We supply toys to discount chains, which sell them under their own names and reopen the price every season. They want a cheap beginner's toy quadcopter drone with prop guards, without a camera, for children from eight years up and adults to fly in a living room or a calm garden. Beginners hit walls and land hard, so it must survive that. The parts that break most must be changeable at home with one small screwdriver.

We already stock the handset and the spare battery, and the drone must work with both. The handset transmits at 2.4 GHz. The battery is a lithium polymer pouch of 3.7 V and 500 mAh, at most 25 × 44 × 7.5 mm and 14 g. Its lead ends in a keyed two-pin connector with 3.96 mm pitch, rated 10 A. The user takes the battery out to charge it, without tools.

Price decides the order. Every gram, piece and minute of assembly must earn its place, and the left and right sides should share parts wherever they can.

| Target or limit | Value |
|---|---|
| Yearly volume | 200,000 |
| Size over everything, standing on the floor | at most 330 × 330 × 70 mm |
| Flying mass with battery | at most 120 g |
| Mean electrical power in flight | 14 W |
| Flight on one charge | 0.12 h (about 7 min) |
| Lift at full throttle | at least 1.4 × weight |
| Bump into a wall | 1 m/s, blades don't touch it or the guard |
| Hard landing | 5 × weight on any one point of support, nothing breaks |
| Blocked rotor | its power is off within 0.1 s |
| Toy safety | EN 71-1, EN IEC 62115 |

## Design

**What seven minutes on a small battery allows**

The battery holds 3.7 V × 0.5 Ah = 1.85 Wh. With nine tenths of it usable, 14 W lasts 1.85 × 0.9 / 14 = 0.12 h. There is no reserve, so hover power settles the layout.

I aim for 90 g. A cautious sum is shells, cage and door 35, motors 20, drives 7, propellers 8, guards 9, electronics 4, battery 15, legs and screws 5: 103 g. I size the rotors for that, 1.01 N or 0.25 N each.

**Large slow rotors, through a gear**

The cheapest drive puts the propeller straight on the motor. A small coreless motor suits a propeller of about 55 mm. Ideal hover power goes as one over the diameter: 0.77 W per rotor at 119 mm, but 1.7 W at 55 mm. At half that efficiency, four small rotors need 13 W at their shafts, before motor losses. A 119 mm propeller direct on the same motor fails too: its 2.8 mN m would take 2.8 / 0.65 + 0.18 = 4.5 A and heat the winding with 8.5 W.

So each 119 mm rotor gets one spur stage of 6 to 1. The bought 8.5 × 20 mm motor gives 0.65 mN m/A. With a mesh efficiency of 90%, hover at 5,000 rpm takes 2.8 / (6 × 0.9) = 0.52 mN m and 1 A. Full throttle settles near 6,350 rpm, 4.5 mN m and 1.5 A. The motor can hold 3.9 mN m at the rotor, so full throttle is for bursts. Lift grows with speed squared, to 0.25 × (6,350 / 5,000)² = 0.40 N per rotor.

**Four fixed arms in an X**

Folding arms would pack smaller, but add four hinges and locks that the size limit doesn't ask for. I fix the rotors 147 mm apart, which leaves 28 mm between neighbouring discs. Two ABS shells, parted flat at the seam, form body, arms and pods in one go. Walls are 0.9 mm. Twelve screws from below close them, and two dowels locate them.

In a hard landing 6 N on one foot acts about 24 mm from the arm's root. Taken by the lower shell alone, a channel of about 18 × 6 × 0.9 mm with a modulus near 16 mm³, that is 9 MPa, well inside the 40 MPa or so at which ABS yields.

**A drive that holds its own centre distance**

With its shaft up, the motor would hang below the pod and lengthen the legs. I stand it shaft down beside the rotor shaft, with the gear at the pod's bottom. The motor's height then gives the rotor shaft two bushes, 16.5 mm between centres, at no cost in height.

Module 0.3 with 11 and 66 teeth gives 11.55 mm centres. Eleven teeth would be undercut, so the pinion is shifted by +0.35 and the gear by −0.35. One moulded ABS carrier holds motor and bushes. The motor seat and upper bush seat are cored from the same half of the tool. The lower bush seat, next to the mesh, comes from the other half, so the two must line up closely. The shells only pinch the carrier.

A blocked motor takes about 7 A, which puts (7 − 0.18) × 0.65 × 6 × 0.9 = 24 mN m on the rotor until it is cut off. At the gear's 9.9 mm pitch radius that is 2.4 N on a tooth. The gear is acetal and the pinion nylon, two plastics that run well together.

The shaft is hardened C45 steel, 1.47 mm in 1.5 mm oiled bronze bushes. Gear and sleeve are pressed to the floors of blind bores, which leaves 0.3 mm of end float without shims. Lift runs through propeller screw, sleeve, shaft, gear hub, lower bush and carrier into the upper shell.

**Two hands of propeller and motor, one of everything else**

Neighbouring rotors turn opposite ways, so there are two mirrored PP propellers and two hands of motor. Carriers, gears, shafts, sleeves, guards and legs are the same at all four corners. A flat on the sleeve drives the propeller, and one screw holds it.

**Guards that stop short of a ring**

Full rings with this rim would reach 76 mm from each axis, and neighbours 147 mm apart would collide. They would also need 3.5 times the length of rim. A flat wall touches each rim 45° to either side of the arm, so an arc of 102° covers both places. Its inner edge runs at 71 mm, 11.5 mm from the blades.

The guard is PP, which bends and returns. Three spokes on deep keels carry the rim, and one screw under the pod holds it. A bump at 1 m/s brings ½ × 0.103 × 1² = 52 mJ. I estimate that one guard takes 55 mJ before it reaches the blades.

**Battery in the belly**

The bay leaves 45 mm for the battery's 44. A PP cage forms its walls and roof, and shuts the door's pins in their troughs. A screwed door would be simpler, but the battery comes out after every flight. The ABS door therefore has a moulded hairpin latch and swings through 180° to lie flat on the belly. Foam of 3 mm in a 2.1 mm gap holds the battery against the roof.

**Board and leads**

One board, 36 × 39 mm plus two screw ears, carries gyro, receiver, controller and four motor switches. It reads motor current through a shunt, and firmware stops all four motors within 20 ms when one is blocked. The antenna is a wire of about a quarter wave, 31 mm at 2.4 GHz.

Motor and lamp leads run inside the arms, gripped in slotted ribs. They end in keyed plugs of two sizes, so lamps and motors can't be swapped. The supply lead leaves at the seam, where the shells grip it, and its connector hangs behind the tail. Unplugging it isolates everything.

**Making and assembling 200,000**

At this volume all plastic pieces are moulded, and shaped for a straight pull; only the leg needs a slide. Shafts are cold headed, hardened and ground.

Each drive is built on the bench: bushes and motor into the carrier, gear laid in mesh, then the shaft pressed down into it. Door, cage, board, switch and lamps go into the lower shell, then the four drives and their plugs. Nothing is soldered there. The upper shell closes over them, and guards, legs, propellers and battery follow. The pieces that break most, propellers, guards and legs, are all outside, on one screw each.

**Check against the brief**

- Size: met. 147 + 2 × 76 = 299 mm each way against 330, and 63 mm high at the guards' tabs against 70.
- Mass: met on paper, between the 90 g aim and the 103 g sum, against 120 g. To be weighed.
- Power: hover is estimated at 3.5 A from the battery, 13 W; at part throttle the switched motors draw less from it than the 4 × 1 A in their windings. To be tested.
- Flight time: 0.12 h at 14 W, with no reserve. To be tested.
- Lift: 4 × 0.40 / 1.01 = 1.6 × weight, on estimated propeller figures. To be tested.
- Bump: 52 mJ against 55. To be tested. A faster bump will reach the blades, and so would a craft of 120 g. A margin of 6% on an estimate doesn't show a pass: before release the spokes need deeper keels, or the rim must stand further out, for which the size limit leaves 15 mm a side.
- Hard landing: arm stress is low; legs, screws and bosses are to be tested.
- Blocked rotor: 20 ms by design. To be tested, as it rests on firmware.
- Battery and handset: the battery fits and changes without tools. The drone's connector has the same 3.96 mm pitch and 10 A rating; its series, key and polarity must be checked against a stocked battery. The client, who stocks the handset, must name its radio protocol; pairing is to be tested.
- Home repair: met, with one small screwdriver.
- Toy safety: to be tested. Blade tips are blunt and rims rounded, but the guards are open above and inboard, so fingers can reach the propellers. Pack and instructions must therefore warn users to keep hands, hair and eyes away from them. Before release a test at full throttle must still show that the blades don't injure a finger; if they do, the guards need a grille over the open sides, which isn't in the model yet.
- Volume and price: not costed. Pieces, moulds and assembly time at 200,000 a year have to be priced before release.

The other weak spot is the connector: it hangs in the open, and its leads come within a few millimetres of the floor. The user must be able to reach it, but this stays open: the tail needs a clip that holds connector and leads up, and the model has none yet.

design.py (build123d, millimetres) builds the pieces and their assembly, and ends with product, the parts list, where each made piece names the folder of its shop programs. Its other words: bodies: what moves as one, the first standing still; joins: how the copies of a body hold; joints: a tree, each at 0 in the pose drawn; after: joints that move first; holds_by: the pair that keeps a setting, or hand, or load; lifted: off the floor for this move; stops: copies that meet at the end of a range; couples: gears, screws, belts and cables; cables: drawn only; order: each copy with the way it comes from, and how far; show: about six seconds of the product at work; limbs: a latch, tab or flap that bends as part of its piece; yearly: how many are made in a year; spec: the ratings, loads, sizes and flows of such a product; aside: pushed off its place meanwhile; drives: what moves each axis; balances: it walks, flies, swims or balances. Part 1 of 2:

FILE: design.py
"""HX-750 toy quadcopter: two moulded shells, four geared rotors with guards, a flight board and a one-cell battery."""

import math
from functools import cache
from itertools import accumulate

from build123d import *


# The nose points to +y. Heights are measured from the seam between the shells. Along an arm, x runs outward from 0 at the rotor.
SEAM = 32  # above the floor
ROTOR_PITCH = 147
REACH = ROTOR_PITCH / math.sqrt(2)
ARMS = {"front left": 135, "front right": 45, "rear right": 315, "rear left": 225}
BLADE_ANGLES = (76, 101, 7, 17)
WALL, DRAFT, FINE_DRAFT, LEAD_IN = 0.9, 1, 0.6, 0.3

# Body rows: y, half widths at seam, shoulder and spine, height
CANOPY = [(-58, 11.2, 9.5, 7.5, 7), (-47, 15.6, 12.3, 8.2, 11), (-33, 21, 15.3, 8.8, 15), (-14, 26.4, 18, 10, 19), (2, 26.5, 18.5, 11.4, 20.1),
          (18, 26.1, 18.2, 12, 19), (30, 24, 16.6, 11, 16), (38, 20.4, 14.3, 9.6, 13.2), (44, 15.6, 11.4, 8, 10), (52, 7.8, 6.2, 4.8, 5)]
# Belly rows under the same outline: width of the rounded flank, depth before the flat is cut
BELLY = [(*row[:2], *under) for row, under in zip(CANOPY, [(6.5, 4.5), (9, 9.5), (10, 15.5), (14, 17), (14, 17), (14, 17), (13, 16.6), (11, 15), (9, 10.6), (5, 4)])]
NOSE_Y, TAIL_Y, NOSE_RAKE, TAIL_RAKE, END_BLEND, BELLY_Z = 50.5, -55.5, 20, 14, 2.2, -14
# Arm rows: x, half width, width of the rounded flank, height, fall from the ridge to the side, half width of the crest
POD_R, POD_TOP, POD_Z, KEEL_Z, ROOT_BLEND = 12.5, 5.8, -8.3, -6, 3
ARM_TOP = [(-88, 10, 4, 7.4, 4.8, 1.4), (-70, 9.1, 4, 6.9, 4.2, 1.3), (-45, 7.5, 4, 6.2, 2.9, 1.3), (-25, 6.4, 4.2, POD_TOP, 1.2, 1.5),
           (-19, 7, 4.6, POD_TOP, 0.5, 2.2), (-11.5, 9.4, 5, POD_TOP, 0, 4.4), (-6, 11.5, 5.5, POD_TOP, 0, 6), (0, POD_R, 5.5, POD_TOP, 0, 7)]
ARM_UNDER = [(*row[:2], *under) for row, under in zip(ARM_TOP, [(7, -KEEL_Z), (6.5, -KEEL_Z), (5.2, -KEEL_Z), (4, 6.2), (3.4, 7.3), (2.6, -POD_Z), (2.4, -POD_Z), (2.4, -POD_Z)])]
SKIRT = 0.4  # half the share of a section's lowest leg by which a loft runs on past the seam

# Self-tapping screws: thread, length, head diameter, head height
SCREW, SMALL_SCREW = (1.7, 5, 3.2, 1.4), (1.4, 4, 2.7, 1.15)
PILOT, SMALL_PILOT, CLEAR, SMALL_CLEAR = 1.35, 1.1, 1.9, 1.6
SHELL_SCREWS_X = (-25, -42, -69)
BOSS_D, SMALL_BOSS_D, SPIGOT, WELL_D, WELL_BOSS_D, SCREW_SEAT_Z = 3.5, 3, 1, 3.2, 5, -2
DOWELS_Y, DOWEL_D, SPIGOT_PLAY = (45, -50), 1.8, 0.2
# Leads of motors and lights, and the slotted ribs that grip them in pairs
MOTOR_WIRE, LIGHT_WIRE, WIRE_RIBS_X, WIRE_Y, WIRE_SLOT, WIRE_SLOT_Z = 0.7, 0.6, (-30, *SHELL_SCREWS_X[1:]), 3.7, 1.15, -2.2

# Gear stage, 6 to 1
MODULE, PINION_TEETH, GEAR_TEETH, SHIFT, BACKLASH, DEDENDUM = 0.3, 11, 66, 0.35, 0.07, 1.4
MOTOR_X = -MODULE * (PINION_TEETH + GEAR_TEETH) / 2
GEAR_Z, GEAR_FACE, GEAR_HUB_D, GEAR_WEB, GEAR_RIM_D = -6.5, 1.8, 3.4, 0.8, 17.2
GEAR_HOLES, GEAR_HOLE_D, GEAR_HOLE_R = 6, 4.4, 5.6
# Coreless motor 8520, with room over its cap for the leads to turn
MOTOR_D, MOTOR_L, MOTOR_Z, MOTOR_SHAFT_D, MOTOR_SHAFT_L = 8.5, 20, -3.3, 1, 4.5
MOTOR_TOP, MOTOR_FLOAT, LEAD_ROOM = MOTOR_Z + MOTOR_L, 0.5, 2.5
PINION_Z, PINION_FACE, PINION_RELIEF_D, PINION_LEAD_IN = MOTOR_Z - MOTOR_SHAFT_L, 3.5, 1.1, 0.4
PRESS, BUSH_PRESS, CRUSH, CRUSH_RIB_D = 0.05, 0.04, 0.2, 0.6
# Carrier, bushes, shaft and sleeve
CARRIER_Z, CUP_D, CUP_TOP, TUBE_D, TUBE_TOP, TUBE_BORE = -1.2, 10.5, 7, 5.1, 17, 2.7
RING_R, LEDGE_R, LEDGE_ANGLES, HOLD_DOWN_R, PINCH = 11.4, 10.6, (-80, 0, 80), 9.8, 0.04
BUSH_BORE, BUSH_D, BUSH_L, FLANGE_D, FLANGE_T, END_FLOAT = 1.5, 3, 2.1, 3.8, 0.4, 0.3
GEAR_TOP = CARRIER_Z - FLANGE_T - END_FLOAT / 2
SLEEVE_Z = TUBE_TOP + FLANGE_T + END_FLOAT / 2
SHAFT_D, KNURL_D, UPPER_KNURL, SHAFT_Z, SHAFT_TOP, SHAFT_POINT = 1.47, 1.3, 3, GEAR_Z + GEAR_WEB, 23, 0.15
SEAT_D, SEAT_FLAT, SEAT_L, SEAT_PLAY, COLLAR_D = 3.8, 1.55, 6, 0.1, 4.4
# Motor hump: corners of one half of its outline at the top, each with its radius; it points along the arm
HUMP, HUMP_DRAFT, HUMP_TOP, MOTOR_WINDOW_D = [(4.6, 3.4, 3.2), (-13.2, 7.3, 6), (-22.6, 0, 2.5)], 3, MOTOR_TOP + LEAD_ROOM + WALL, 6
HUMP_VENT_X, HUMP_VENT_L, HUMP_VENT_TOP = -7.5, 11, 17.8

# Propeller, with the top of its hub at z = 0
PROP_Z, PROP_R, BLADES = 29.4, 59.5, 3
HUB_D, HUB_H, STEM_D, HEAD_RECESS, HUB_FLOOR = 8, 3, 5.6, 1, 1
SLEEVE_TOP = PROP_Z - HEAD_RECESS - HUB_FLOOR
LEADING_Y, LEADING_Z, CAMBER, BLADE_EDGE = -4, -0.9, 0.03, 0.72
BLADE_PLAN = [(1.8, -3.2), (9, LEADING_Y), (PROP_R - 0.3, LEADING_Y), (PROP_R, 6.7), (15, 14.8), (1.8, 2)]
# Blade rows: radius, chord, pitch angle, thickness
BLADE = [(1, 19, 13, 1.5), (8, 19, 17, 1.2), (16, 18.6, 19.5, 0.9), (30, 16, 16, 0.76), (45, 13.3, 12, 0.74), (61, 10.4, 9.5, 0.73)]

# Guard
RIM_R, RIM_W, RIM_H, RIM_Z, RIM_ARC, RIM_WALL, RIM_ROUND = 73.5, 5, 2, 25, 102, 0.7, 1.1
TAB_L, TAB_T, TAB_H = 17, 2.2, 4
SPOKE_ANGLE, SPOKE_OFFSET, SPOKE_W, SPOKE_TIP_W, SPOKE_T = 38, 1.6, 4.4, 3.5, 1
KEEL_W, KEEL_ROOT_W, KEEL_DEPTH, KEEL_TIP_DEPTH = 0.7, 0.92, 6.4, 2
GUARD_PLATE_T, GUARD_PLATE_R = 1.2, 10.5
SPOKE_Z = POD_Z - GUARD_PLATE_T / 2
SPOKE_PATH = [(9, SPOKE_Z), (22, SPOKE_Z), (67, 6), (RIM_R - RIM_W / 2, RIM_Z)]
GUARD_BOSS_D, GUARD_BOSS_Z, GUARD_FLOOR, GUARD_PEG_D, GUARD_PEG_PLAY, GUARD_PEGS = 3.8, -12, 1, 2, 0.25, [(6.4, 3.2), (6.4, -3.2)]
DISH_R, DISH_Z, DISH_RIBS = 8.6, -11, 3
POD_VENTS, POD_VENT_D, POD_VENT_R, PINION_VENT_D = (92, 148, 212, 268), 4.2, 6, 5

# Legs and lights
LEG_PEG_X, LEG_SCREW_X, LEG_FOOT_X, LEG_PEG_D, LEG_PEG_L, LEG_BOSS_Z = -54, -61.5, -46.5, 4, 4, -1.5
LEG_W, LEG_TOE_W, LEG_DEPTH, LEG_TOE_R, LEG_RIB, LEG_FLANGE = 6, 2.6, 6.4, 1.7, 1.25, 1.4
LED_X, LED_Z, LED_D, LED_PITCH, LED_LEGS, LED_PLAY = -33.5, -4.2, 3, 2.5, 4, 0.15

# Battery bay, door and cell
FLOOR_Z = BELLY_Z + WALL
BAY_W, BAY_H, BAY_REAR, BAY_FRONT, CAGE_WALL = 27, 9.6, -23, 25, 0.85
BAY_TOP = FLOOR_Z + BAY_H
BAY_WINDOW_L = 22  # only where the board has no solder tails
CAGE_SCREWS, CAGE_BOSS_H = [(side * 15.9, y) for side in (-1, 1) for y in (-19, 23)], 4.6
HINGE_Y, HINGE_Z, DOOR_GAP, DOOR_SWING = 28, BELLY_Z, 0.25, 180
PIN_D, PIN_PLAY, PIN_END = 2.2, 0.2, 15.4
DOOR_W, DOOR_REAR, DOOR_RIB_H = BAY_W - 2 * DOOR_GAP, -24.3, 1.8
DOOR_RIB_X, DOOR_SHORT_RIB_X, DOOR_SHORT_RIB_L, DOOR_LIP_T = 11.6, 9.3, 28, 1
LATCH_W, LATCH_T, LATCH_GAP, LATCH_Z, LATCH_CATCH, LATCH_SWING, LATCH_TAB = 10, 1.3, 1.6, -4.2, 0.9, 7, 1.6
LATCH_CLEAR = 1.2  # the belly's edge stands back from the latch, so that the hairpin's crown swings past it
LATCH_Y, LATCH_BARB = DOOR_REAR - 2 * LATCH_T - LATCH_GAP, LATCH_CLEAR + LATCH_CATCH
BARB_Z = FLOOR_Z + 0.8  # the middle of the barb's tip, which dips as the hairpin closes and must still pass over the edge
FENCE_L, FENCE_H = 7, LATCH_TAB + 0.2
DOOR_VENTS, DOOR_VENT_Y, DOOR_VENT_W, DOOR_VENT_PITCH = 3, -16, 1.8, 3.5
SKIDS, SKID_D, SKID_Z = [(side * 16.5, y) for side in (-1, 1) for y in (-11, 11)], 2.2, HINGE_Z - (PIN_D + PIN_PLAY) / 2 - WALL
CELL_W, CELL_L, CELL_T, CELL_ROOM, CELL_STOPS_X = 25, 44, 7.5, 45, (-8, 3)  # the cell at the longest that spares come, with their protection board
CELL_Y = BAY_FRONT - CELL_ROOM / 2
PAD_W, PAD_L, PAD_T, PAD_R = 16, 24, 3, 2
LEAD_D, CELL_LEAD_X, LEAD_NOTCH, LEAD_ANGLE, LEAD_Z = 2, 9.8, (-19, -37), 20, -1.3
LEAD_GRIP_X, LEAD_GRIP_GAP = 2.8, 0.8 * LEAD_D
# Board and switch
BOARD_W, BOARD_L, BOARD_T, BOARD_Z, BOARD_SCREW_X, BOARD_EAR_R = 36, 39, 0.8, 0, 17.5, 2.6
BOARD_END_W, BOARD_WAIST_L, BOARD_RESTS = 32, 20, (26.2, 26)
MOTOR_SOCKET_AT, LIGHT_SOCKET_AT = (12.6, 16.85), (15.75, 6.4)  # mirrored to each corner
SUPPLY_PADS, SWITCH_SOCKET_AT, ANTENNA_PAD = [(-2.4, -17.6), (2.4, -17.6)], (-2.3, 16.85), (3.6, 16.3)
SWITCH_Y, SWITCH_Z, SWITCH_HOLES, SWITCH_TRAVEL, SWITCH_PLATE, SWITCH_H, SWITCH_PINS, KNOB_L = 35, -8.9, 12, 2, 0.4, 3.6, 2.5, 6
# Board connectors: pitch, width, depth and height of the socket, and height when plugged
PICOBLADE, JST_SH = (1.25, 4.25, 3.2, 4.2, 5.7), (1, 4, 2.9, 4.25, 6.3)
# Battery connector, VH, 3.96 mm pitch, with its origin at the socket's mouth
CONNECTOR_AT, CONNECTOR_ANGLE, CONNECTOR_DROOP, CONTACT_PITCH = (-6.6, -62.9, -5), -37, 40, 3.96
SOCKET_L, SOCKET_W, SOCKET_H, PLUG_L, PLUG_W, PLUG_H, PLUG_ENTRY = 15, 10.3, 8.4, 13.3, 7.9, 6.4, 7.5

ON_BASE = (Align.CENTER, Align.CENTER, Align.MIN)
AT_NOTCH = Pos(LEAD_NOTCH) * Rot(0, 0, LEAD_ANGLE)
ON_HINGE = [Pos(0, HINGE_Y, HINGE_Z) * Rot(0, side * 90, 0) for side in (1, -1)]
AT_CAGE_SCREWS = [Pos(x, y) * Rot(0, 0, 0 if x > 0 else 180) for x, y in CAGE_SCREWS]
ON_ARMS = [Rot(0, 0, angle) * Pos(REACH, 0, 0) for angle in ARMS.values()]


def tan(degrees):
    return math.tan(math.radians(degrees))


def pillar(d, z0, z1, draft=DRAFT, mode=Mode.ADD):
    """A round boss or hole, d across at z0, that widens toward z1."""
    radii = [d / 2, d / 2 + abs(z1 - z0) * tan(draft)][:: 1 if z1 > z0 else -1]
    with Locations((0, 0, min(z0, z1))):
        if draft:
            Cone(*radii, abs(z1 - z0), align=ON_BASE, mode=mode)
        else:
            Cylinder(d / 2, abs(z1 - z0), align=ON_BASE, mode=mode)


def lead_in(d, mouth, way, depth=LEAD_IN, angle=40, mode=Mode.SUBTRACT):
    """The chamfer at the mouth of a hole, d across, that runs up (way 1) or down (-1) from there."""
    pillar(d, mouth + way * depth, mouth, angle, mode)


def peg(d, tip, root, draft=DRAFT):
    """A boss or pin, d across behind its chamfered tip, that widens toward its root."""
    neck = tip + math.copysign(LEAD_IN, root - tip)
    pillar(d - 2 * LEAD_IN, tip, neck, 45)
    pillar(d, neck, root, draft)


def drafted(face, z0, z1, draft=DRAFT):
    """The outline at its true size at z0, widening toward z1."""
    solid = Solid.extrude(Pos(0, 0, z0) * face, (0, 0, z1 - z0))
    sides = [f for f in solid.faces() if abs(f.normal_at().Z) < 0.5]
    return solid.draft(sides, Plane((0, 0, z0), z_dir=(0, 0, z0 - z1)), draft) if draft else solid


def rib(length, width, z0, z1, draft=DRAFT, mode=Mode.ADD):
    """A rib or slot, at its true size at z0, that widens toward z1."""
    add(drafted(Face.make_rect(length, width), z0, z1, draft), mode=mode)


def stations(rows, count, level=False):
    """Rows at even steps, on curves through the given ones that never overshoot; level: the last runs out straight."""
    rates = [[(v - u) / (b[0] - a[0]) for u, v in zip(a, b)] for a, b in zip(rows, rows[1:])]
    inner = [[2 * p * q / (p + q) if p * q > 0 else 0 for p, q in zip(a, b)] for a, b in zip(rates, rates[1:])]
    slopes, out = [rates[0], *inner, [1] + [0] * len(rows[0][1:]) if level else rates[-1]], []
    for i in range(count):
        x = rows[0][0] + (rows[-1][0] - rows[0][0]) * i / (count - 1)
        k = max(j for j in range(len(rows) - 1) if rows[j][0] <= x)
        h = rows[k + 1][0] - rows[k][0]
        t = (x - rows[k][0]) / h
        out.append([(1 - t) ** 2 * ((1 + 2 * t) * a + t * h * p) + t * t * ((3 - 2 * t) * b + (t - 1) * h * q) for a, b, p, q in zip(rows[k], rows[k + 1], slopes[k], slopes[k + 1])])
    return out


def canopy_section(seam, shoulder, spine, h):
    """Control points from the seam over flank, shoulder and spine to the middle."""
    return [(seam, 0), (seam - 0.05 * h, 0.27 * h), (shoulder + 0.45 * (seam - shoulder), 0.5 * h), (shoulder, 0.62 * h),
            (spine + 0.55 * (shoulder - spine), 0.81 * h), (spine, 0.86 * h), (spine - 0.13 * h, 0.945 * h), (0, 1.06 * h)]


def trough_section(seam, flank, h):
    """Control points from the seam round the flank to a flat middle."""
    return [(seam, 0), (seam - 0.04 * h, 0.55 * h), (seam - 0.04 * h - 0.4 * flank, h), (seam - flank, h), (0, h)]


def gable_section(seam, flank, h, fall, crest):
    """Control points from the seam round the flank, and up a slope to the rounded ridge."""
    eave = seam - 0.04 * h - 0.4 * flank
    return [(seam, 0), (seam - 0.04 * h, 0.55 * (h - fall)), (eave, h - fall * eave / seam), (crest, h - fall * crest / seam), (0, h)]


def half_sections(rows, section, wall, count, level=False):
    """Each station's control points, set in by the wall, with a skirt below the seam."""
    nets, out = [[Vector(r[0], y, z) for y, z in section(*r[1:])] for r in stations(rows, count, level)], []
    for i, net in enumerate(nets):
        before, after = nets[max(i - 1, 0)], nets[min(i + 1, count - 1)]
        legs = [Vector(0, q.Z - p.Z, p.Y - q.Y).normalized() for p, q in zip(net, net[1:])]
        normals = [Vector(0, 1, 0), *((p + q).normalized() for p, q in zip(legs, legs[1:])), Vector(0, 0, 1)]
        leans = [0 if level and i == count - 1 else n.dot(b - a) / (b.X - a.X) for n, a, b in zip(normals, before, after)]
        net = [p - n * (wall * math.hypot(1, lean) / n.dot(leg)) for p, n, lean, leg in zip(net, normals, leans, [*legs, legs[-1]])]
        down = (net[0] - net[1]) * SKIRT
        out.append([net[0] + down * 2, net[0] + down, *net[1:]])
    return out


def curve(points):
    """An edge on these control points, faired so that its curvature has no jumps."""
    if len(points) < 4:
        return Edge.make_bezier(*points) if len(points) == 3 else Edge.make_line(*points)
    spans = [SKIRT if (k == 0 and points[0].Z < 0) or (k == len(points) - 3 and points[-1].Z < 0) else 1 for k in range(len(points) - 2)]
    knots, count = list(accumulate(spans)), 4 * len(spans)
    arcs = Edge.make_bspline(points, [0, 0, 0, *knots, knots[-1], knots[-1]], 2)
    step = arcs.length / count
    return Edge.make_spline([arcs @ (k / count) for k in range(count + 1)], [(arcs % 0) * step, (arcs % 1) * step], parameters=list(range(count + 1)), scale=False)


def whole_section(half, creases=()):
    points = half + [Vector(p.X, -p.Y, p.Z) for p in half[-2::-1]]
    ends = [0, *creases, *(len(points) - 1 - c for c in creases[::-1]), len(points) - 1]
    return Wire([*(curve(points[a : b + 1]) for a, b in zip(ends, ends[1:])), Edge.make_line(points[-1], points[0])])


def arm_loft(rows, section, wall):
    """An arm that swells into its pod, whose outer half is the last section turned about the rotor."""
    sections = [whole_section(half, (4,)) for half in half_sections(rows, section, wall, 36, level=True)]
    profile = Face(sections[-1]).split(Plane.XZ, Keep.BOTTOM)
    return Solid.make_loft(sections).fuse(Solid.revolve(profile, 180, -Axis.Z))


@cache
def skin(upper, wall):
    """Body and arms of one shell as a solid, open side down: the outside, or with a wall the room in it, which runs 1 past the seam."""
    rows, section, creases = (CANOPY, canopy_section, (4, 6, 7)) if upper else (BELLY, trough_section, ())
    hull = Solid.make_loft([whole_section(h, creases) for h in half_sections(rows, section, wall, 23)]).rotate(Axis.Z, 90)
    arm = arm_loft(ARM_TOP, gable_section, wall) if upper else arm_loft(ARM_UNDER, trough_section, wall)
    top = 30 if upper else -BELLY_Z - wall
    nose, tail = NOSE_Y - wall * math.hypot(1, tan(NOSE_RAKE)), TAIL_Y + wall * math.hypot(1, tan(TAIL_RAKE))
    with BuildPart() as shape:
        add(hull)
        for place in ON_ARMS[1:3]:
            add(place * arm)
        split(bisect_by=Plane.XY.offset(-1))
        for end in (1, -1):
            root = shape.edges().sort_by(lambda e: (e @ 0.5 - Vector(23, end * 23, 6)).length)[0]
            fillet(root, ROOT_BLEND + wall)
        split(bisect_by=Plane.YZ)
        mirror(about=Plane.YZ)
        with BuildSketch(Plane.YZ):
            Polygon((nose + 2 * tan(NOSE_RAKE), -2), (nose + 20, -2), (nose + 20, top), (nose - top * tan(NOSE_RAKE), top), align=None)
            Polygon((tail - 20, -2), (tail - 2 * tan(TAIL_RAKE), -2), (tail + top * tan(TAIL_RAKE), top), (tail - 20, top), align=None)
        extrude(amount=22, both=True, mode=Mode.SUBTRACT)
        ends = [f for f in shape.faces().filter_by(GeomType.PLANE) if abs(f.normal_at().Y) > 0.8]
        fillet([e for f in ends for e in f.edges() if (e @ 0.5).Z > 0], END_BLEND - wall)
        if not upper:
            split(bisect_by=Plane.XY.offset(top), keep=Keep.BOTTOM)
            fillet(shape.faces().filter_by(Plane.XY).sort_by(Axis.Z)[-1].edges(), END_BLEND - wall)
        if not wall:
            split(bisect_by=Plane.XY)
    return shape.part


def hump(wall):
    """The cover over motor and rotor shaft, or the room in it."""
    with BuildPart() as shape:
        with BuildSketch() as plan:
            corners = HUMP + [(x, -y, r) for x, y, r in HUMP[-2::-1]]
            Polygon(*[c[:2] for c in corners], align=None)
            if wall:
                offset(amount=-wall, kind=Kind.INTERSECTION)
            for x, y, radius in corners:
                fillet(plan.vertices().sort_by_distance((x, y, 0))[0], radius - wall)
        add(drafted(plan.sketch.face(), HUMP_TOP - wall, 3 - wall, HUMP_DRAFT))
        fillet(shape.edges().group_by(Axis.Z)[-1], 1.5 - wall)
    return shape.part


def hump_vents():
    """A window in each flank of the hump, through which the rotor's wash cools the motor."""
    with BuildPart() as vents:
        with BuildSketch(Plane.XZ) as side:
            with Locations((HUMP_VENT_X, 0)):
                Trapezoid(HUMP_VENT_L + 1, HUMP_VENT_TOP, 87, align=(Align.CENTER, Align.MIN))
            fillet(side.vertices().group_by(Axis.Y)[-1], 2)
        extrude(amount=POD_R, both=True)
        add(hump(0), mode=Mode.INTERSECT)
    return vents.part


@cache
def upper_openings():
    with BuildPart() as cuts:
        with Locations(*ON_ARMS):
            pillar(COLLAR_D + 1.2, HUMP_TOP - WALL, HUMP_TOP + 1, 2)
            with Locations((MOTOR_X, 0)):
                pillar(MOTOR_WINDOW_D, HUMP_TOP - WALL, HUMP_TOP + 1, 2)
    return cuts.part


@cache
def upper_outside():
    with BuildPart() as shape:
        add(skin(True, 0))
        with Locations(*ON_ARMS):
            add(hump(0))
        add(upper_openings(), mode=Mode.SUBTRACT)
    return shape.part


@cache
def upper_fittings():
    """Screw bosses, dowels, and the ribs and posts that hold carriers, motors, lights and the supply lead down."""
    with BuildPart() as arm:
        with Locations((LED_X, 0)):
            pillar(1.4, LED_Z + 1 + LED_PLAY, 9, FINE_DRAFT)
        with Locations((SHELL_SCREWS_X[0], 0)):
            rib(WELL_BOSS_D + 2, WALL, 0, POD_TOP, FINE_DRAFT)
        with Locations(*[(x, 0) for x in SHELL_SCREWS_X]):
            peg(SMALL_BOSS_D, -SPIGOT, 9)
            pillar(SMALL_PILOT, -SPIGOT, 9, 0, Mode.SUBTRACT)
        with Locations(*[Rot(0, 0, a) * Pos(HOLD_DOWN_R + 2, 0) for a in LEDGE_ANGLES]):
            rib(4, WALL, 0, POD_TOP, FINE_DRAFT)
        with Locations((MOTOR_X, 0)), GridLocations(0, MOTOR_WINDOW_D + 4, 1, 2):
            rib(WALL, 3.6, MOTOR_TOP + MOTOR_FLOAT, HUMP_TOP, FINE_DRAFT)
    with BuildPart() as fittings:
        with Locations(*ON_ARMS):
            add(arm.part)
        with Locations(*[(0, y) for y in DOWELS_Y]):
            peg(DOWEL_D, -2, 12, FINE_DRAFT)
        with Locations(AT_NOTCH * Pos(LEAD_GRIP_X, 0)):
            rib(WALL, 2 * LEAD_D, LEAD_Z + LEAD_GRIP_GAP / 2, 12, FINE_DRAFT)
    return fittings.part


@cache
def upper_room():
    with BuildPart() as room:
        add(skin(True, WALL))
        with Locations(*ON_ARMS):
            add(hump(WALL).fuse(hump_vents()))
        add(upper_fittings(), mode=Mode.SUBTRACT)
    return room.part


def upper_spigots():
    """The ends of bosses, posts and dowels, which enter the lower shell."""
    with BuildPart() as ends:
        add(upper_fittings())
        with Locations((0, 0, LED_Z)):
            Box(2 * REACH, 2 * REACH, -LED_Z, align=ON_BASE, mode=Mode.INTERSECT)
    return ends.part


def make_upper_shell():
    with BuildPart() as shell:
        add(upper_outside())
        add(upper_room(), mode=Mode.SUBTRACT)
        add(upper_spigots())
    return shell.part


def dish(lift):
    """The cone to which the pod's floor is sunk round the guard's boss, raised by lift and run on a little past its rim."""
    slope, past = (POD_Z - DISH_Z) / (DISH_R - GUARD_BOSS_D / 2), 0.3
    with BuildPart() as cone:
        with Locations((0, 0, DISH_Z + lift - past)):
            Cone(GUARD_BOSS_D / 2 - past / slope, DISH_R + past / slope, POD_Z - DISH_Z + 2 * past, align=ON_BASE)
    return cone.part


def cradle(wall):
    """The two blisters under the belly in which the door's pins lie, or with no wall their troughs, which are open upward."""
    r, end = (PIN_D + PIN_PLAY) / 2 + wall, PIN_END + DOOR_GAP + wall
    with BuildPart() as shape:
        with BuildSketch(Plane.YZ.offset(BAY_W / 2)):
            with Locations((HINGE_Y, HINGE_Z)):
                Circle(r)
                Rectangle(2 * r, r, align=(Align.CENTER, Align.MAX), mode=Mode.INTERSECT)
                Rectangle(2 * r, WALL / 2 if wall else 2 * WALL, align=(Align.CENTER, Align.MIN))
        extrude(amount=end - BAY_W / 2)
        mirror(about=Plane.YZ)
    return shape.part


@cache
def lower_openings():
    """Screw wells, seats, vents and the bay's mouth, all entered from below."""
    with BuildPart() as arm:
        with Locations(*[(x, 0) for x in SHELL_SCREWS_X]):
            pillar(WELL_D, SCREW_SEAT_Z, BELLY_Z, FINE_DRAFT)
            pillar(SMALL_CLEAR, SCREW_SEAT_Z, -SPIGOT, 0)
        for x, d, top in ((LED_X, LED_D + LED_PLAY, LED_Z - LEAD_IN), (LEG_SCREW_X, PILOT, LEG_BOSS_Z)):
            with Locations((x, 0)):
                pillar(d, POD_Z, top, 0)
        with Locations((LEG_PEG_X, 0)):
            pillar(LEG_PEG_D + 0.05, LEG_BOSS_Z, POD_Z, FINE_DRAFT)
        pillar(PILOT, GUARD_BOSS_Z, POD_Z + WALL - 0.1, 0)
        with Locations(*GUARD_PEGS):
            pillar(GUARD_PEG_D + GUARD_PEG_PLAY, DISH_Z, POD_Z + WALL + 0.2, 0)
        with Locations(*[Rot(0, 0, a) * Pos(POD_VENT_R, 0) for a in POD_VENTS]):
            pillar(POD_VENT_D, POD_Z + WALL + 0.2, DISH_Z, 2)
        with Locations((MOTOR_X, 0)):
            pillar(PINION_VENT_D, POD_Z + WALL + 0.6, POD_Z - 1, 2)
    with BuildPart() as cuts:
        with Locations(*ON_ARMS):
            add(arm.part)
        with BuildSketch(Plane.XY.offset(BELLY_Z - 1)):
            for x, width, rear, front in ((0, BAY_W, DOOR_REAR - DOOR_GAP, HINGE_Y + PIN_D / 2 + DOOR_GAP), (0, LATCH_W + 0.6, LATCH_Y - LATCH_CLEAR, 0), (CELL_LEAD_X, 5, -31, 0)):
                with Locations((x, (rear + front) / 2)):
                    Rectangle(width, front - rear)
            with Locations((0, SWITCH_Y)):
                RectangleRounded(SWITCH_TRAVEL + 2.6, 2.4, 0.4)
            with Locations(*CAGE_SCREWS):
                Circle(SMALL_CLEAR / 2)
        extrude(amount=WALL + 1)
        with GridLocations(2 * BOARD_SCREW_X, 0, 2, 1):
            pillar(1.7, BOARD_Z - SMALL_SCREW[1] - WALL, BELLY_Z - 1)
    return cuts.part


@cache
def lower_outside():
    """The lower shell as a solid, with the pods' dishes, the hinge's blisters, four skids as deep as these, and a fence on each side of the latch's tab."""
    with BuildPart() as seat:
        add(dish(0))
        peg(GUARD_BOSS_D, GUARD_BOSS_Z, POD_Z)
    with BuildSketch() as fence:
        SlotOverall(FENCE_L, WALL, rotation=90)
    with BuildPart() as shape:
        add(skin(False, 0).mirror(Plane.XY))
        with Locations(*ON_ARMS):
            add(seat.part)
        add(cradle(WALL))
        with Locations(*SKIDS):
            pillar(SKID_D, SKID_Z, BELLY_Z + WALL / 2, 5)
        with Locations((0, LATCH_Y)), GridLocations(LATCH_W + 2, 0, 2, 1):
            add(drafted(fence.sketch.face(), BELLY_Z - FENCE_H, BELLY_Z + WALL / 2, 2))
        add(lower_openings(), mode=Mode.SUBTRACT)
    return shape.part


def arm_fittings():
    """Bosses, the carrier's ledges and the slotted ribs for the leads, in one arm of the lower shell."""
    with BuildPart() as arm:
        with Locations((SHELL_SCREWS_X[0], 0)):
            rib(WALL, 16, CARRIER_Z, POD_Z, FINE_DRAFT)
        with Locations(*[(x, 0) for x in WIRE_RIBS_X]):
            rib(WALL, 17.6, 0, BELLY_Z, FINE_DRAFT)
            rib(2, 2 * (WIRE_Y - WIRE_SLOT / 2 - WALL), POD_Z, 0, 0, Mode.SUBTRACT)
            with GridLocations(0, 2 * WIRE_Y, 1, 2):
                rib(2, WIRE_SLOT, WIRE_SLOT_Z, 0, FINE_DRAFT, Mode.SUBTRACT)
                rib(2, WIRE_SLOT, -LEAD_IN, 0, 40, Mode.SUBTRACT)
        with Locations(*[(x, 0) for x in SHELL_SCREWS_X]):
            pillar(WELL_BOSS_D, 0, BELLY_Z, FINE_DRAFT)
            pillar(SMALL_BOSS_D + SPIGOT_PLAY, -SPIGOT, 0, DRAFT, Mode.SUBTRACT)
            lead_in(SMALL_BOSS_D + SPIGOT_PLAY, 0, -1)
        for x, d, top in ((LED_X, LED_D + LED_PLAY + 2 * WALL, LED_Z), (LEG_PEG_X, LEG_PEG_D + 2 * WALL, LEG_BOSS_Z), (LEG_SCREW_X, BOSS_D, LEG_BOSS_Z)):
            with Locations((x, 0)):
                pillar(d, top, POD_Z)
        with Locations((LED_X, 0)):
            lead_in(LED_D + LED_PLAY, LED_Z, -1, angle=25)
        with Locations(*[Rot(0, 0, a) * Pos(LEDGE_R + 1, 0) for a in LEDGE_ANGLES]):
            rib(2, WALL, CARRIER_Z, POD_Z, FINE_DRAFT)
    return arm.part


@cache
def lower_room():
    """The inside of the lower shell, round its bosses, ribs and ledges."""
    rib_top = POD_Z + WALL - 0.1
    with BuildPart() as hollow:  # in the dish, round the guard's boss and its ribs
        add(dish(WALL + 0.1))
        pillar(GUARD_BOSS_D, rib_top, GUARD_BOSS_Z, mode=Mode.SUBTRACT)
        with PolarLocations(POD_R / 2 + 0.5, DISH_RIBS):
            rib(POD_R - 2, WALL, rib_top, DISH_Z, mode=Mode.SUBTRACT)
    with BuildPart() as nest:  # locates one of the cage's bosses
        pillar(SMALL_BOSS_D + 0.1 + 2 * WALL, FLOOR_Z + 1, BELLY_Z)
        pillar(SMALL_BOSS_D + 0.1, BELLY_Z, FLOOR_Z + 1, mode=Mode.SUBTRACT)
        lead_in(SMALL_BOSS_D + 0.1, FLOOR_Z + 1, -1)
        split(bisect_by=Plane.YZ.offset(0.2))
    with BuildPart() as fittings:
        with Locations(*ON_ARMS):
            add(arm_fittings())
        with Locations(*AT_CAGE_SCREWS):
            add(nest.part)
        with GridLocations(2 * BOARD_SCREW_X, 0, 2, 1):
            pillar(BOSS_D, BOARD_Z, BELLY_Z)
            pillar(SMALL_PILOT, BOARD_Z, BOARD_Z - SMALL_SCREW[1], 0, Mode.SUBTRACT)
        with Locations((0, SWITCH_Y)), GridLocations(SWITCH_HOLES, 0, 2, 1):
            pillar(SMALL_BOSS_D, SWITCH_Z, BELLY_Z)
            pillar(SMALL_PILOT, SWITCH_Z, FLOOR_Z, 0, Mode.SUBTRACT)
        with Locations(*[(0, y) for y in DOWELS_Y]):
            pillar(DOWEL_D + SPIGOT_PLAY + 2 * WALL, 0, BELLY_Z)
            pillar(DOWEL_D + SPIGOT_PLAY, 0, BELLY_Z, -FINE_DRAFT, Mode.SUBTRACT)
            lead_in(DOWEL_D + SPIGOT_PLAY - 0.1, 0, -1)
        with Locations(AT_NOTCH * Pos(LEAD_GRIP_X, 0)):  # the saddle on which the upper shell grips the supply lead
            rib(WALL, 2 * LEAD_D + 0.4 + 2 * WALL, 0, BELLY_Z, FINE_DRAFT)
            rib(2, 2 * LEAD_D + 0.4, LEAD_Z - LEAD_GRIP_GAP / 2, 0, 3, Mode.SUBTRACT)
    with BuildPart() as room:
        add(skin(False, WALL).mirror(Plane.XY))
        with Locations(*ON_ARMS):
            add(hollow.part)
        add(cradle(0))
        add(fittings.part, mode=Mode.SUBTRACT)
    return room.part


def lead_notch():
    """Where the board's supply lead leaves the seam."""
    with BuildPart() as notch:
        with Locations(AT_NOTCH):
            rib(3.6, 2 * LEAD_D + 0.8, -LEAD_D - 0.5, 0.5, 3)
    return notch.part


def make_lower_shell():
    with BuildPart() as shell:
        add(lower_outside())
        add(lower_room(), mode=Mode.SUBTRACT)
        add(lead_notch(), mode=Mode.SUBTRACT)
    return shell.part


def bay_box(wall):
    return drafted(Pos(0, (BAY_REAR + BAY_FRONT) / 2) * Face.make_rect(BAY_W + 2 * wall, BAY_FRONT - BAY_REAR + 2 * wall), FLOOR_Z, BAY_TOP + wall, -DRAFT)


def cage_room():
    """The room for the cell up to its chamfered stops, the ways of the door's ribs and pins and of the cell's lead, and the screws' pilots; all open downward."""
    stop = BAY_FRONT - CELL_ROOM
    with BuildPart() as stop_rib:
        with Locations((0, BAY_REAR)):
            rib(CAGE_WALL, 2 * (stop - BAY_REAR), FLOOR_Z, BAY_TOP, FINE_DRAFT)
        split(bisect_by=Plane((0, stop, FLOOR_Z + 4), z_dir=(0, -1, tan(30))))
    with BuildPart() as room:
        add(bay_box(0))
        with Locations(*[(x, 0) for x in CELL_STOPS_X]):
            add(stop_rib.part, mode=Mode.SUBTRACT)
        with Locations((0, BAY_FRONT + WALL / 2)), GridLocations(DOOR_RIB_X + DOOR_SHORT_RIB_X, 0, 2, 1):
            rib(DOOR_RIB_X - DOOR_SHORT_RIB_X + 1.8, 1.6, FLOOR_Z + DOOR_RIB_H + 0.4, FLOOR_Z - 1)
        with Locations((CELL_LEAD_X, BAY_REAR - WALL / 2)):
            rib(5, 2, FLOOR_Z + 6, FLOOR_Z - 1, 3)
        with Locations(*ON_HINGE):
            pillar(PIN_D + PIN_PLAY, BAY_W / 2, PIN_END + 1, 0)
        with Locations(*CAGE_SCREWS):
            pillar(SMALL_PILOT, FLOOR_Z, FLOOR_Z + CAGE_BOSS_H - WALL, 0)
    return room.part


def make_cage():
    """Walls and roof of the battery bay, screwed to the belly; its two cheeks shut the door's pins in their troughs, and its posts stand under the board, just inboard of the motor sockets."""
    boss_x, boss_y = CAGE_SCREWS[-1]
    with BuildSketch() as boss:
        Circle(SMALL_BOSS_D / 2)
        Rectangle(boss_x - BAY_W / 2 - WALL / 3, SMALL_BOSS_D, align=(Align.MAX, Align.CENTER))
    with BuildPart() as cage:
        add(bay_box(CAGE_WALL))
        rib(BAY_W + 6, BAY_WINDOW_L, FLOOR_Z + 2.4, 0, 3, Mode.SUBTRACT)
        with Locations(*AT_CAGE_SCREWS):
            add(drafted(boss.sketch.face(), FLOOR_Z, FLOOR_Z + CAGE_BOSS_H, -DRAFT))
        with Locations((0, (boss_y + 1 + HINGE_Y + PIN_D) / 2)), GridLocations(BAY_W + 1.8, 0, 2, 1):
            rib(1.2, HINGE_Y + PIN_D - boss_y - 1, FLOOR_Z + 3.2, FLOOR_Z)
        with GridLocations(*BOARD_RESTS, 2, 2):
            pillar(1.6, BOARD_Z, BAY_TOP + CAGE_WALL / 2)
        add(cage_room(), mode=Mode.SUBTRACT)
    return cage.part


def latch_gap():
    """The room between the latch's two legs, in the plane x = 0."""
    middle, lean = DOOR_REAR - LATCH_T - LATCH_GAP / 2, 0.15
    with BuildSketch() as gap:
        with Locations((middle, LATCH_Z)):
            Circle(LATCH_GAP / 2)
        Polygon(*[(middle + side * (LATCH_GAP / 2 + lean * low), LATCH_Z - 13 * low) for side, low in ((-1, 1), (1, 1), (1, 0), (-1, 0))], align=None)
    return gap.sketch


def latch():
    """A hairpin spring with a barb that catches 0.9 deep inside the belly, and a tab for the thumbnail; 4 N frees it."""
    lean, tab = 0.12, BELLY_Z - LATCH_TAB
    with BuildPart() as spring:
        with BuildSketch(Plane.YZ):
            with Locations((DOOR_REAR - LATCH_T - LATCH_GAP / 2, LATCH_Z)):
                Circle(LATCH_GAP / 2 + LATCH_T)
            Polygon((LATCH_Y - lean, tab), (LATCH_Y + LATCH_T + 0.4, tab), (DOOR_REAR - LATCH_T - 0.4, BELLY_Z), (DOOR_REAR + lean, BELLY_Z), (DOOR_REAR, LATCH_Z), (LATCH_Y, LATCH_Z),
                    (LATCH_Y - 0.05, BARB_Z + 3.8), (LATCH_Y - LATCH_BARB, BARB_Z + 0.3), (LATCH_Y - LATCH_BARB, BARB_Z - 0.3), (LATCH_Y - lean, FLOOR_Z - 0.6), align=None)
            add(latch_gap(), mode=Mode.SUBTRACT)
        extrude(amount=LATCH_W / 2, both=True)
        for side in (1, -1):
            split(bisect_by=Plane((side * LATCH_W / 2, 0, FLOOR_Z), z_dir=(side, 0, tan(DRAFT))), keep=Keep.BOTTOM)
    return spring.part


def make_door():
    """Ribbed, vented battery door with a hairpin latch and two captive pins; it folds flat on the belly, where its slot clears the switch's knob."""
    with BuildPart() as door:
        with Locations((0, HINGE_Y, HINGE_Z)):
            Cylinder(PIN_D / 2, 2 * PIN_END, rotation=(0, 90, 0))
        chamfer(door.edges().filter_by(GeomType.CIRCLE), LEAD_IN)
        with Locations((0, DOOR_REAR, BELLY_Z)):
            Box(DOOR_W, HINGE_Y - DOOR_REAR, WALL, align=(Align.CENTER, Align.MIN, Align.MIN))
        for x, length in ((DOOR_RIB_X, HINGE_Y - DOOR_REAR - 2), (DOOR_SHORT_RIB_X, DOOR_SHORT_RIB_L)):
            with Locations((0, HINGE_Y - length / 2)), GridLocations(2 * x, 0, 2, 1):
                rib(WALL - 0.1, length, FLOOR_Z + DOOR_RIB_H, FLOOR_Z - 0.3, 2)
        with Locations((0, DOOR_REAR + DOOR_LIP_T / 2)):  # a lip under the rear edge leads the latch's load out to the long ribs
            rib(DOOR_W, DOOR_LIP_T, BELLY_Z, BELLY_Z - DOOR_RIB_H, -DRAFT)
        with BuildSketch(Plane.XY.offset(BELLY_Z)):
            with Locations((0, 2 * HINGE_Y - SWITCH_Y)):
                RectangleRounded(SWITCH_TRAVEL + 3.2, 2.8, 0.6)
            with Locations((0, DOOR_VENT_Y)), GridLocations(0, DOOR_VENT_PITCH, 1, DOOR_VENTS):
                SlotOverall(PAD_W, DOOR_VENT_W)
        extrude(amount=WALL, mode=Mode.SUBTRACT)
        add(latch())
    return door.part


def make_pad():
    """Foam on the door, which presses the cell against the cage's roof, and so keeps a shorter one from sliding."""
    with BuildPart() as pad:
        with BuildSketch():
            RectangleRounded(PAD_W, PAD_L, PAD_R)
        extrude(amount=PAD_T)
    return pad.part


def make_carrier():
    """Holds motor and rotor shaft at their centre distance. The shells pinch its ring at three places and its eye on the first screw boss; a groove behind the cup grips the motor's leads."""
    eye_x = SHELL_SCREWS_X[0]
    with BuildPart() as carrier:
        with BuildSketch(Plane.XY.offset(CARRIER_Z)):
            Circle(RING_R)
            Circle(RING_R - 1, mode=Mode.SUBTRACT)
            Rectangle(2 * RING_R, 3 * RING_R, align=(Align.MIN, Align.CENTER), mode=Mode.INTERSECT)
            with Locations(((eye_x + MOTOR_X) / 2, 0)):
                Rectangle(MOTOR_X - eye_x, 3.6)
            with Locations((eye_x, 0)):
                Circle(WELL_BOSS_D / 2 + 1.1)
                Circle(WELL_BOSS_D / 2 + 0.1, mode=Mode.SUBTRACT)
        extrude(amount=PINCH - CARRIER_Z)
        with Locations(*[Rot(0, 0, a) for a in LEDGE_ANGLES]):
            add(gusset())
        pillar(TUBE_D, CARRIER_Z, TUBE_TOP, -FINE_DRAFT)
        with Locations((MOTOR_X / 2 + 1, 0)):
            rib(-MOTOR_X / 2, WALL, CUP_TOP - 1, CARRIER_Z, FINE_DRAFT)
        with Locations((MOTOR_X, 0)):
            pillar(CUP_D, CARRIER_Z, CUP_TOP, -FINE_DRAFT)
            pillar(CUP_D, CARRIER_Z, MOTOR_Z - WALL, -DRAFT)
            rib(3.6, CUP_D + 2, 0.5, CUP_TOP + 1, 3, Mode.SUBTRACT)
            with Locations((-CUP_D / 2, 0)), GridLocations(0, 2 * MOTOR_WIRE - 0.1 + WALL, 1, 2):
                rib(2.4, WALL, CUP_TOP - 2, -0.5, FINE_DRAFT)
        add(carrier_bores(True), mode=Mode.SUBTRACT)
        add(carrier_bores(False), mode=Mode.SUBTRACT)
    return carrier.part


def gusset():
    """A spoke from the carrier's tube to its ring."""
    with BuildPart() as spoke:
        with Locations((RING_R / 2 - 0.2, 0)):
            rib(RING_R - 0.8, WALL, 4, CARRIER_Z, FINE_DRAFT)
        split(bisect_by=Plane((HOLD_DOWN_R - 0.2, 0, 0), z_dir=(0.3, 0, 1)), keep=Keep.BOTTOM)
    return spoke.part


def carrier_bores(from_above):
    """Motor seat with four crush ribs, and bush seats, each with its lead-in; from below, the eye's lead-in too."""
    middle, (end, way) = (CARRIER_Z + TUBE_TOP) / 2, (TUBE_TOP, -1) if from_above else (CARRIER_Z, 1)
    with BuildPart() as bores:
        pillar(BUSH_D - BUSH_PRESS, end, end + way * (BUSH_L + 0.2), 0)
        lead_in(BUSH_D - BUSH_PRESS, end, way, angle=25, mode=Mode.ADD)
        pillar(TUBE_BORE, middle, end, FINE_DRAFT)
        if from_above:
            with Locations((MOTOR_X, 0)):
                pillar(MOTOR_D + 0.05, MOTOR_Z, CUP_TOP, FINE_DRAFT)
                with PolarLocations((MOTOR_D - CRUSH + CRUSH_RIB_D) / 2, 4, 45):
                    pillar(CRUSH_RIB_D, MOTOR_Z, CUP_TOP, 0, Mode.SUBTRACT)
                lead_in(MOTOR_D - CRUSH - 0.1, CUP_TOP, -1, 0.8, 26, Mode.ADD)
                pillar(PINION_VENT_D + 1, MOTOR_Z - WALL, MOTOR_Z, 0)
        else:
            with Locations((SHELL_SCREWS_X[0], 0)):
                lead_in(WELL_BOSS_D + 0.2, end, way, mode=Mode.ADD)
    return bores.part


def gear_outline(teeth, shift, share):
    """Involute teeth of 20 degrees, the first on +x, thinned by their share of the backlash."""
    pitch, pressure = MODULE * teeth / 2, math.radians(20)
    base, tip, root = pitch * math.cos(pressure), pitch + MODULE * (1 + shift), pitch - MODULE * (DEDENDUM - shift)
    thick = MODULE * (math.pi / 2 + 2 * shift * math.tan(pressure)) - BACKLASH * share

    def flank(r, side):
        roll = math.acos(min(base / r, 1))
        angle = side * (thick / (2 * pitch) + math.tan(pressure) - pressure - math.tan(roll) + roll)
        return Vector(r * math.cos(angle), r * math.sin(angle))

    radii, step = [root + (tip - root) * k / 4 for k in range(5)], 360 / teeth
    tooth = [Edge.make_spline([flank(r, -1) for r in radii]), Edge.make_three_point_arc(flank(tip, -1), (tip, 0), flank(tip, 1)), Edge.make_spline([flank(r, 1) for r in radii[::-1]]),
             Edge.make_three_point_arc(flank(root, 1), Vector(root, 0).rotate(Axis.Z, step / 2), flank(root, -1).rotate(Axis.Z, step))]
    return Face(Wire([edge.rotate(Axis.Z, k * step) for k in range(teeth) for edge in tooth]))


def tooth_ends(teeth, shift, end, back, depth):
    """What a blank keeps when the teeth are chamfered at that end, so that they slide into mesh."""
    tip_d = MODULE * (teeth + 2 + 2 * shift)
    pillar(tip_d - 2 * depth, end, back, 45, Mode.INTERSECT)


def make_main_gear():
    """The shaft is pressed down to the floor of its blind bore, which sets the end float."""
    recess, top = (GEAR_FACE - GEAR_WEB) / 2, GEAR_TOP - GEAR_Z
    with BuildPart() as gear:
        extrude(gear_outline(GEAR_TEETH, -SHIFT, 0.9), GEAR_FACE, dir=(0, 0, 1))
        tooth_ends(GEAR_TEETH, -SHIFT, GEAR_FACE, 0, LEAD_IN)
        pillar(GEAR_RIM_D, recess, 0, 10, Mode.SUBTRACT)
        pillar(GEAR_RIM_D, GEAR_FACE - recess, GEAR_FACE, 10, Mode.SUBTRACT)
        pillar(GEAR_HUB_D, top, GEAR_FACE / 2)
        pillar(GEAR_HUB_D, 0, GEAR_FACE / 2)
        with PolarLocations(GEAR_HOLE_R, GEAR_HOLES):
            pillar(GEAR_HOLE_D, 0, GEAR_FACE, 0, Mode.SUBTRACT)
        pillar(KNURL_D - PRESS, SHAFT_Z - GEAR_Z, top, 0, Mode.SUBTRACT)
        lead_in(KNURL_D - PRESS, top, -1, angle=25)
    return gear.part

def make_pinion():
    """Pressed on against a flat anvil until it is flush with the motor's shaft, which crushes three lands in the bore into the flutes between them."""
    with BuildPart() as pinion:
        extrude(gear_outline(PINION_TEETH, SHIFT, 0.1), PINION_FACE, dir=(0, 0, 1))
        tooth_ends(PINION_TEETH, SHIFT, 0, PINION_FACE, 2 * LEAD_IN)
        with BuildSketch():
            Circle((MOTOR_SHAFT_D - PRESS) / 2)
            with PolarLocations(MOTOR_SHAFT_D / 2, 3):
                Rectangle(MOTOR_SHAFT_D / 2, 0.45)
            Circle(PINION_RELIEF_D / 2, mode=Mode.INTERSECT)
        extrude(amount=PINION_FACE, mode=Mode.SUBTRACT)
        lead_in(MOTOR_SHAFT_D - 2 * PRESS, PINION_FACE, -1, PINION_LEAD_IN, 22)
    return pinion.part


def make_shaft():
    """Hardened rotor shaft, at its full size up into the propeller's stem, where it is knurled. The gear's knurled end is reduced, behind a cone, to pass the bushes."""
    with BuildPart() as shaft:
        with BuildSketch(Plane.XZ):
            Polygon((0, SHAFT_Z), (KNURL_D / 2 - SHAFT_POINT, SHAFT_Z), (KNURL_D / 2, SHAFT_Z + SHAFT_POINT), (KNURL_D / 2, GEAR_TOP), (SHAFT_D / 2, GEAR_TOP + LEAD_IN),
                    (SHAFT_D / 2, SHAFT_TOP - SHAFT_POINT), (SHAFT_D / 2 - SHAFT_POINT, SHAFT_TOP), (0, SHAFT_TOP), align=None)
        revolve(axis=Axis.Z)
    return shaft.part


def seat_outline(play):
    """The round seat with one flat that drives the propeller."""
    with BuildSketch() as seat:
        Circle((SEAT_D + play) / 2)
        with Locations((SEAT_FLAT + play / 2, 0)):
            Rectangle(SEAT_D, SEAT_D, align=(Align.MIN, Align.CENTER), mode=Mode.SUBTRACT)
    return seat.sketch.face()


def make_sleeve():
    """Pressed on the shaft's knurl, down to the floor of its bore; its flat drives the propeller, so the screw, locked in its own formed thread, carries only the lift."""
    top = SLEEVE_TOP - SLEEVE_Z
    with BuildPart() as sleeve:
        extrude(seat_outline(0), top)
        chamfer(sleeve.edges().group_by(Axis.Z)[-1], LEAD_IN)
        pillar(COLLAR_D, 0, top - SEAT_L - 0.2, -DRAFT)
        pillar(SHAFT_D - PRESS, 0, SHAFT_TOP - SLEEVE_Z, 0, Mode.SUBTRACT)
        lead_in(SHAFT_D - PRESS, 0, 1, angle=25)
        pillar(SMALL_PILOT, top, top + HUB_FLOOR - SMALL_SCREW[1] - 0.6, 0, Mode.SUBTRACT)
    return sleeve.part


def camber_line(r, chord, angle, lift=0.0, edge=0.0):
    """Control points across the blade at radius r, a little past both its edges."""
    ys = (LEADING_Y - 1, LEADING_Y + chord / 2, LEADING_Y + chord + 1)
    lead, trail = (edge * math.hypot(1, tan(angle) + way * 4 * CAMBER) - 4 * CAMBER for way in (-1, 1))
    rises = (lead, 2 * (CAMBER * chord + lift) - (lead + trail) / 2, trail)
    return [Vector(r, y, LEADING_Z - (y - LEADING_Y) * tan(angle) + rise) for y, rise in zip(ys, rises)]


def blade_outline():
    with BuildSketch() as plan:
        Polygon(*BLADE_PLAN, align=None)
        for corner, radius in zip(BLADE_PLAN[1:5], (20, 3.5, 2, 2)):
            fillet(plan.vertices().sort_by_distance((*corner, 0))[0], radius)
    return plan.sketch.face()


def propeller_socket():
    with BuildPart() as socket:
        floor = -HEAD_RECESS - HUB_FLOOR
        add(drafted(seat_outline(SEAT_PLAY), floor, floor - SEAT_L, 0))
        pillar(SEAT_D + SEAT_PLAY, floor - SEAT_L + 0.3, floor - SEAT_L, 30)
        pillar(SMALL_CLEAR, floor, -HEAD_RECESS, 0)
    return socket.part


@cache
def make_propeller_cw():
    """Turns clockwise seen from above: the straight edge leads."""
    sections = []
    for r, chord, angle, thick in stations(BLADE, 13):
        back, face = (camber_line(r, chord, angle, side * thick / 2, side * BLADE_EDGE / 2) for side in (1, -1))
        sections.append(Wire([Edge.make_bezier(*back), Edge.make_line(back[2], face[2]), Edge.make_bezier(*face[::-1]), Edge.make_line(face[0], back[0])]))
    with BuildPart() as blade:
        add(Solid.make_loft(sections))
        add(drafted(blade_outline(), 1, -12, 0), mode=Mode.INTERSECT)
    with BuildPart() as propeller:
        pillar(HUB_D, -HUB_H, 0, 0)
        fillet(propeller.edges().group_by(Axis.Z)[-1], 0.4)
        pillar(STEM_D, -HEAD_RECESS - HUB_FLOOR - SEAT_L, -HUB_H)
        with PolarLocations(0, BLADES):
            add(blade.part)
        pillar(SMALL_SCREW[2] + 0.7, -HEAD_RECESS, 0, 3, Mode.SUBTRACT)
        add(propeller_socket(), mode=Mode.SUBTRACT)
    return propeller.part


def make_propeller_ccw():
    with BuildPart() as propeller:
        add(make_propeller_cw())
        mirror(about=Plane.XZ, mode=Mode.REPLACE)
    return propeller.part


def rim(wall):
    """The guard's rim with its round ends, or with a wall the channel under it."""
    with BuildPart() as bar:
        with BuildSketch(Plane.XY.offset(RIM_Z - wall)):
            SlotArc(Edge.make_circle(RIM_R, start_angle=-RIM_ARC / 2, end_angle=RIM_ARC / 2), RIM_W - 2 * wall)
        extrude(amount=RIM_H)
        fillet(bar.edges().group_by(Axis.Z)[-1], RIM_ROUND - wall)
    return bar.part


def keel_section(place, depth):
    return place * Wire.make_polygon([(-KEEL_ROOT_W / 2, 0), (-KEEL_W / 2, -depth), (KEEL_W / 2, -depth), (KEEL_ROOT_W / 2, 0)])


def spoke():
    """A flat oval on a deep keel, which runs from the cup into the rim's channel. With them a guard takes 55 mJ, a bump at 1 m/s, before its rim comes to the blades' tips."""
    path, ovals, keels = Edge.make_bezier(*[(r, 0, z) for r, z in SPOKE_PATH]), [], []
    for t in (k / 10 for k in range(11)):
        place = Plane(path.position_at(t, PositionMode.PARAMETER), x_dir=(0, 1, 0), z_dir=path % t)
        width, depth = SPOKE_W + (SPOKE_TIP_W - SPOKE_W) * t, KEEL_DEPTH + (KEEL_TIP_DEPTH - KEEL_DEPTH) * t**2.5
        ovals.append(place.offset(1.1 if t == 1 else 0) * Wire(Edge.make_ellipse(SPOKE_T / 2, width / 2, Plane.XY.rotated((0, 0, 90)))))
        keels.append(keel_section(Plane(place.offset(2).origin, x_dir=(0, 1, 0), z_dir=(0, 0, 1)) if t == 1 else place, depth))
    at_cup = Plane((GUARD_BOSS_D / 2, 0, DISH_Z - GUARD_PLATE_T / 2), x_dir=(0, 1, 0), z_dir=(1, 0, 0))
    web = Solid.make_loft([keel_section(at_cup, at_cup.origin.Z - GUARD_BOSS_Z + GUARD_FLOOR - 0.2), keels[0]])
    return Solid.make_loft(ovals).fuse(Solid.make_loft(keels), web)


def guard_socket():
    with BuildPart() as socket:
        pillar(GUARD_BOSS_D + 0.1, GUARD_BOSS_Z, POD_Z)
        pillar(CLEAR, GUARD_BOSS_Z - GUARD_FLOOR, GUARD_BOSS_Z, 0)
    return socket.part


def make_guard():
    """Three spokes rise to the rim from a plate that seats on the pod's dish and bears on its edge."""
    cup = GUARD_BOSS_D + 0.1 + 2 * WALL
    half_tab = math.degrees((TAB_L - TAB_T) / 2 / RIM_R)
    with BuildPart() as tab:
        with BuildSketch() as plan:
            SlotArc(Edge.make_circle(RIM_R, start_angle=-half_tab, end_angle=half_tab), TAB_T)
        add(drafted(plan.sketch.face(), RIM_Z + RIM_H - 0.4, RIM_Z + RIM_H + TAB_H, -3))
        fillet(tab.edges().group_by(Axis.Z)[-1], 0.6)
    with BuildPart() as plate:
        seat = [(GUARD_BOSS_D / 2, DISH_Z), (DISH_R, POD_Z), (GUARD_PLATE_R, POD_Z)]
        with BuildSketch(Plane.XZ):
            Polygon(*seat, *[(r, z - GUARD_PLATE_T) for r, z in seat[::-1]], align=None)
        revolve(axis=Axis.Z)
        with BuildSketch(Plane.XY.offset(POD_Z)):
            Polygon((0, -3), (4.4, -9.4), (GUARD_PLATE_R + 2, -9.4), (GUARD_PLATE_R + 2, 9.4), (4.4, 9.4), (0, 3), align=None)
            Circle(cup / 2 + 0.6)
        extrude(amount=GUARD_BOSS_Z - GUARD_FLOOR - POD_Z, mode=Mode.INTERSECT)
    with BuildPart() as guard:
        add(rim(0))
        add(rim(RIM_WALL), mode=Mode.SUBTRACT)
        add(tab.part)
        add(plate.part)
        with Locations(*[Rot(0, 0, side * SPOKE_ANGLE) * Pos(0, side * SPOKE_OFFSET) for side in (-1, 0, 1)]):
            add(spoke())
        pillar(cup, GUARD_BOSS_Z - GUARD_FLOOR, DISH_Z - 0.1)
        with Locations(*GUARD_PEGS):
            peg(GUARD_PEG_D, POD_Z + WALL, SPOKE_Z - 0.6)
        add(guard_socket(), mode=Mode.SUBTRACT)
    return guard.part


def make_leg():
    """A curved leg of two tapered ribs and a web, with a peg and a screw flange, lying in the plane y = 0."""
    top, toe = KEEL_Z - LEG_FLANGE / 2, Vector(LEG_FOOT_X, LEG_TOE_R - SEAM)
    roots = [Vector(LEG_PEG_X + side * LEG_DEPTH / 2, top) for side in (-1, 1)]
    ends = [toe + Vector(side * LEG_TOE_R, 0).rotate(Axis.Z, 30) for side in (-1, 1)]
    with BuildPart() as leg:
        with BuildSketch(Plane.XZ) as side:
            with BuildLine():
                for root, end in zip(roots, ends):
                    ThreePointArc(root, (root + end) / 2 - Vector(1.6, 0), end)
                ThreePointArc(ends[0], (LEG_FOOT_X, -SEAM), ends[1])
                Line(*roots)
            make_face()
        extrude(amount=LEG_W / 2 - 0.1, both=True)
        for way in (1, -1):
            with BuildSketch(Plane.XZ.offset(way * WALL / 2)):
                add(side.sketch_local)
                offset(amount=-LEG_RIB)
            extrude(amount=way * LEG_W, mode=Mode.SUBTRACT)
            split(bisect_by=Plane((0, way * LEG_TOE_W / 2, -SEAM), z_dir=(0, way, -(LEG_W - LEG_TOE_W) / 2 / (SEAM + top - 4))), keep=Keep.BOTTOM)
        with BuildSketch(Plane.XY.offset(KEEL_Z)):
            with Locations(((LEG_SCREW_X - 2.4 + LEG_PEG_X + 4.2) / 2, 0)):
                RectangleRounded(LEG_PEG_X - LEG_SCREW_X + 6.6, LEG_W, 0.9)
        extrude(amount=-LEG_FLANGE)
        with Locations((LEG_PEG_X, 0)):
            pillar(LEG_PEG_D, KEEL_Z, KEEL_Z + LEG_PEG_L, 0)
        chamfer(leg.edges().group_by(Axis.Z)[-1], 0.4)
        with Locations((LEG_SCREW_X, 0)):
            pillar(CLEAR, KEEL_Z, KEEL_Z - LEG_FLANGE, 0, Mode.SUBTRACT)
    return leg.part


def make_board():
    """Flight board: gyro, receiver, controller, four motor switches and the shunt that tells a blocked rotor."""
    with BuildPart() as board:
        with BuildSketch() as plan:
            Rectangle(BOARD_END_W, BOARD_L)
            Rectangle(BOARD_W, BOARD_WAIST_L)
            fillet(plan.vertices(), 0.9)
            SlotCenterToCenter(2 * BOARD_SCREW_X, 2 * BOARD_EAR_R)
            fillet([v for v in plan.vertices() if abs(abs(v.X) - BOARD_W / 2) < 0.01 and abs(v.Y) < 5], 1)
            with GridLocations(2 * BOARD_SCREW_X, 0, 2, 1):
                Circle(SMALL_CLEAR / 2, mode=Mode.SUBTRACT)
        extrude(amount=BOARD_T)
    return board.part


def make_motor():
    """Can and end cap, with the front face at z = 0; the leads leave the cap's face."""
    with BuildPart() as motor:
        pillar(MOTOR_D, 0, MOTOR_L - 1.6, 0)
        chamfer(motor.edges().group_by(Axis.Z)[0], 0.3)
        pillar(MOTOR_D - 0.5, MOTOR_L - 1.6, MOTOR_L, 0)
        pillar(2.4, MOTOR_L - 0.4, MOTOR_L, 0, Mode.SUBTRACT)
        pillar(MOTOR_SHAFT_D + 0.04, 0, MOTOR_L - 3, 0, Mode.SUBTRACT)
        pillar(MOTOR_D - 1.2, 2, MOTOR_L - 4, 0, Mode.SUBTRACT)
    return motor.part


def make_armature():
    with BuildPart() as armature:
        pillar(MOTOR_SHAFT_D, -MOTOR_SHAFT_L, MOTOR_L - 3.1, 0)
        chamfer(armature.edges().group_by(Axis.Z)[0], 0.1)
        pillar(MOTOR_D - 1.6, 2.1, MOTOR_L - 4.1, 0)
    return armature.part


def make_bush():
    """Flanged bush, with the underside of its flange at z = 0."""
    with BuildPart() as bush:
        pillar(BUSH_D, -BUSH_L, 0, 0)
        pillar(FLANGE_D, 0, FLANGE_T, 0)
        pillar(BUSH_BORE, -BUSH_L, FLANGE_T, 0, Mode.SUBTRACT)
        chamfer(bush.edges().group_by(Axis.Z)[0] + bush.edges().group_by(Axis.Z)[-1].sort_by(SortBy.RADIUS)[:1], 0.15)
    return bush.part
